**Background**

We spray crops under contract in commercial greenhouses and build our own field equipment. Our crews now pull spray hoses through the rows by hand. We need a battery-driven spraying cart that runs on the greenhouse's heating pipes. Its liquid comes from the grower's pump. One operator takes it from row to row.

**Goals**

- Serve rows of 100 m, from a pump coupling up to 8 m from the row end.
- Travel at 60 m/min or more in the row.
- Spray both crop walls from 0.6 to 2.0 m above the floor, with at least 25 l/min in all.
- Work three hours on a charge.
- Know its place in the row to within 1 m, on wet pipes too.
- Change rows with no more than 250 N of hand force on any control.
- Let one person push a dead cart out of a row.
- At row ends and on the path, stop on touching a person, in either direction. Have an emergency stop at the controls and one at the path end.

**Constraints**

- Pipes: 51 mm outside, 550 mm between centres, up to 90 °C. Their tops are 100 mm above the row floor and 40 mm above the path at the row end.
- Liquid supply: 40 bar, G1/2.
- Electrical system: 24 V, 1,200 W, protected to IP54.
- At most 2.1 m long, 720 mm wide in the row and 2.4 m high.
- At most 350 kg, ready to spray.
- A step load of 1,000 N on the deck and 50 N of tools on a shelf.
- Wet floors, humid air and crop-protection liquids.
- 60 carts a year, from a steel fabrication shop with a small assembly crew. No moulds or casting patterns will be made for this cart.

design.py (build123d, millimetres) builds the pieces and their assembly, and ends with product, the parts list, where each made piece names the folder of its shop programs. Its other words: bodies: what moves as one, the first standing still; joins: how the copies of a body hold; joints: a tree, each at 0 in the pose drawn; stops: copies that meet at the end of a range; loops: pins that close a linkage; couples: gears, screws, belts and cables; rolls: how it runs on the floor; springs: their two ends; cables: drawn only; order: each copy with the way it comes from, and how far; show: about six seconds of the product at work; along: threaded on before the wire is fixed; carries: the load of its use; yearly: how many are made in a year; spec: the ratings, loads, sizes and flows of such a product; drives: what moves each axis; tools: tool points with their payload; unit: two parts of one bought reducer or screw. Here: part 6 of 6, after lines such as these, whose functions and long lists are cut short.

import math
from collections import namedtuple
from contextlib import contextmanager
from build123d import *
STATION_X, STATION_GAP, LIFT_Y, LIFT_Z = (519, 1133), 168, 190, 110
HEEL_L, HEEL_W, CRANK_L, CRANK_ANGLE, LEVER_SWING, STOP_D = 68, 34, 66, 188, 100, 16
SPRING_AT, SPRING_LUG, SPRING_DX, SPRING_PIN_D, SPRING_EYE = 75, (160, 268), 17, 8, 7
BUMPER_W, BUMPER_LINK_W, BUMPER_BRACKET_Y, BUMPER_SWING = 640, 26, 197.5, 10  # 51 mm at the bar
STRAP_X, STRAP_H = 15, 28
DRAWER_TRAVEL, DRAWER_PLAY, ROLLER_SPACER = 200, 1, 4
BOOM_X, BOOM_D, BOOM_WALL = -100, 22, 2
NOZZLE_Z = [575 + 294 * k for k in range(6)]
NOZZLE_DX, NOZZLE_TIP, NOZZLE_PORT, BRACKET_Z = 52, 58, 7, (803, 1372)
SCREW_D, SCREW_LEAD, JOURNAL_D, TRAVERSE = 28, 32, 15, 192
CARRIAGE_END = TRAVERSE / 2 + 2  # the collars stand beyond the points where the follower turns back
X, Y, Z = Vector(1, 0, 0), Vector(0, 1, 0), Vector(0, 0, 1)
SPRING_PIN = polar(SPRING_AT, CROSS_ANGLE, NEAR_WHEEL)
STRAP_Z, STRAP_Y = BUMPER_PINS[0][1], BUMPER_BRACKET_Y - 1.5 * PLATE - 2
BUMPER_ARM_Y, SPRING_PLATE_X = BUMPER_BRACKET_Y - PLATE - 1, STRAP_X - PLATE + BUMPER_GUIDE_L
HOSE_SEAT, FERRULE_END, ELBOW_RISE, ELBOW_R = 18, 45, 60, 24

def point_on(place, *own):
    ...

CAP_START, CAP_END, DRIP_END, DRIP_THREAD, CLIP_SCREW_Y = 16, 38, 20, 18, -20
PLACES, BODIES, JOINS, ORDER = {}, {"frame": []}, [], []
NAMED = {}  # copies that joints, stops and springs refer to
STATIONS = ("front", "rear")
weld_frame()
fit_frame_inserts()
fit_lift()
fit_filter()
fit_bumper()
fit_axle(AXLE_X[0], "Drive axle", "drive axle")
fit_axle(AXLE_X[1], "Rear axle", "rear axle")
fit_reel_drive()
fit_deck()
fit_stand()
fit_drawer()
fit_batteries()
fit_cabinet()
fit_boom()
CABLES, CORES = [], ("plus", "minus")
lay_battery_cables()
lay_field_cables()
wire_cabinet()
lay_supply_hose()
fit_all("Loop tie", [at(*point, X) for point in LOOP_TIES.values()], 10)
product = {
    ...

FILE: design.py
    "stops": [
        {"joint": "lever", "at": 0, "between": ["Lever leg-1", "Lever stop-1"]},
        {"joint": "lever", "at": LEVER_SWING, "between": ["Lever heel-1", "Lever stop-2"]},
        {"joint": "feeler", "at": 0, "between": ["Feeler tail-1", NAMED["feeler stop"]]},
        {"joint": "bumper", "at": 0, "between": ["Bumper strap-1", NAMED["bumper guide"]]},
        {"joint": "bumper", "at": BUMPER_SWING, "between": ["Bumper arm-1", "Bumper buffer-1"]},
        {"joint": "battery drawer", "at": 0, "between": ["Tray keel-1", "Far rail-1"]},
        {"joint": "battery drawer", "at": DRAWER_TRAVEL, "between": ["Tray keel-1", "Drawer lug-1"]},
        {"joint": "carriage", "at": -CARRIAGE_END, "between": ["Sleeve bush-1", "Rod collar-1"]},
        {"joint": "carriage", "at": CARRIAGE_END, "between": ["Sleeve bush-2", "Rod collar-2"]},
    ],
    "couples": [
        {"follows": "reel motor", "drive": "reel", "between": ["Motor sprocket-1", "Reel sprocket-1"], "belt": "Reel chain-1"},
        {"follows": "reversing screw", "drive": "reel", "between": ["Screw sprocket-1", "Guide drive sprocket-1"], "belt": "Guide chain-1"},
        # One stroke; at each end the follower changes to the other groove and runs back
        {"follows": "carriage", "drive": "reversing screw", "ratio": SCREW_LEAD / 360, "between": ["Follower nut-1", "Reversing screw-1"], "unit": True},
    ],
    "springs": [
        *[{"copy": f"Lift spring-{k + 1}", "from": [f"{name} cross link", (x + SPRING_DX, *SPRING_PIN)], "to": ["frame", (x + SPRING_DX, *SPRING_LUG)]} for k, (x, name) in enumerate(zip(STATION_X, STATIONS))],
        {"copy": "Bumper spring-1", "from": ["bumper strap", (STRAP_X, 0, STRAP_Z)], "to": ["frame", (SPRING_PLATE_X, 0, STRAP_Z)]},
    ],
    "rolls": {"along": -X, "wheels": [["drive axle", "Wheel disc-1", "Wheel disc-2"], ["rear axle", "Wheel disc-3", "Wheel disc-4"]], "driven_by": "drive axle"},
    "drives": [
        {"joint": "drive axle", "by": ["Travel gearbox-1", "Travel output-1"], "rated": 19, "peak": 43, "speed": 1200, "brake": True},  # 69 m/min on the rails
        {"joint": "reel", "by": ["Reel gearbox-1", "Reel motor shaft-1"], "rated": 39, "peak": 43, "speed": 403},  # after the chain, 17 to 38; the clutch sets the peak; 74 m/min on the first layer
    ],
    "tools": [{"on": "Boom tube-1", "at": (BOOM_X, 0, NOZZLE_Z[-1]), "payload_kg": 0.5}],  # the liquid in the boom, 45 kg of full hose, is among the pieces
    # Rails, all but the battery leads:
    #   battery, 24 V 63 A: two 12 V 110 Ah blocks, link, 63 A fuse, 80 A connector and inlet, to the terminals (cables 1-5, 10 mm2)
    #   drives, 24 V 48 A: contactor, then fuses of 32 A and 25 A to the two controllers (cables 16-19, 24, 25; 10 and 6 mm2)
    #   control, 24 V 4 A: 6 A fuse and stabiliser, to PLC, touch panel, interface board and safety relay (cables 30-34, 39)
    #   coils, 24 V 1.3 A: the control rail behind the safety relay's first contact (cable 39)
    # Loads and inputs:
    #   travel motor, 26 A, 60 A peak: far controller (cables 26, 27 and 6, 7; single cores of 6 mm2), set by the PLC (cable 29)
    #   reel motor, 22 A, 25 A at a snag: near controller, in torque mode (cables 20, 21 and 10, 11; single cores of 4 mm2), set by the PLC (cable 23)
    #   brake 0.5 A (cable 8), spray valve 0.6 A (cable 12), contactor 0.2 A (cable 36): the board's three outputs on the coil rail
    #   bumper switch (cable 9), rear stop (cable 15) and door stop (cable 43): two channels each, to the safety relay. Any of them, or a broken
    #   lead, drops the coil rail and both controllers' enable (cables 22, 28): the drives are cut, the brake sets and the valve shuts
    #   reset: only by the start key (cable 38), and with the contactor's mirror contact closed (cable 37)
    #   rail and pulse switches (cables 13, 14): the board's two inputs, on to the PLC (cable 35). Off the rails and on the last 2 m of
    #   a row the cart creeps at 15 m/min, from which it has to stop within the bumper's stroke; that is still to be tested
    #   touch panel (cable 41) and start and stop keys (cable 42): PLC; battery gauge (cable 40): the fused terminal
    "cables": CABLES,
    "order": ORDER,
    "show": [
        {"move": {"drive axle": -540, "reel": 190}, "seconds": 1.4},  # into the row, paying out
        {"move": {"drive axle": 0, "reel": 0}, "seconds": 1.4},  # back, spraying
        {"move": {"reel": -1440}, "seconds": 1.8},  # the guide lays the rest of the hose
        {"move": {"lever": LEVER_SWING}, "seconds": 1},  # onto the sideways wheels, for the next row
        {"move": {"lever": 0}, "seconds": 0.7},
    ],
    "carries": [{"on": ["Deck-1"], "newtons": 1000}, {"on": ["Top tray-1"], "newtons": 50}],
    "spec": {
        "grams": 300000,
        "size": [1880, 650, None],
        "volts": 24, "watts": 1200, "ip": 54,
        "mates": [["Reel shaft-1", "G1/2"], ["Boom socket-1", "G1/2"]],
        "loads": [{"joint": "lever", "newtons": 250}, {"joint": "reel", "newton_metres": 39}, {"joint": "drive axle", "newton_metres": 19}, {"in": "Boom tube-1", "bar": 40}],
        "flows": [{"of": "water", "bar": 40, "in": point_on(PLACES["Drum hose end"][0], 0, 0, HOSE_SEAT), "out": (BOOM_X + NOZZLE_DX, CAP_END, NOZZLE_Z[-1]), "bore": 6}],
    },
}
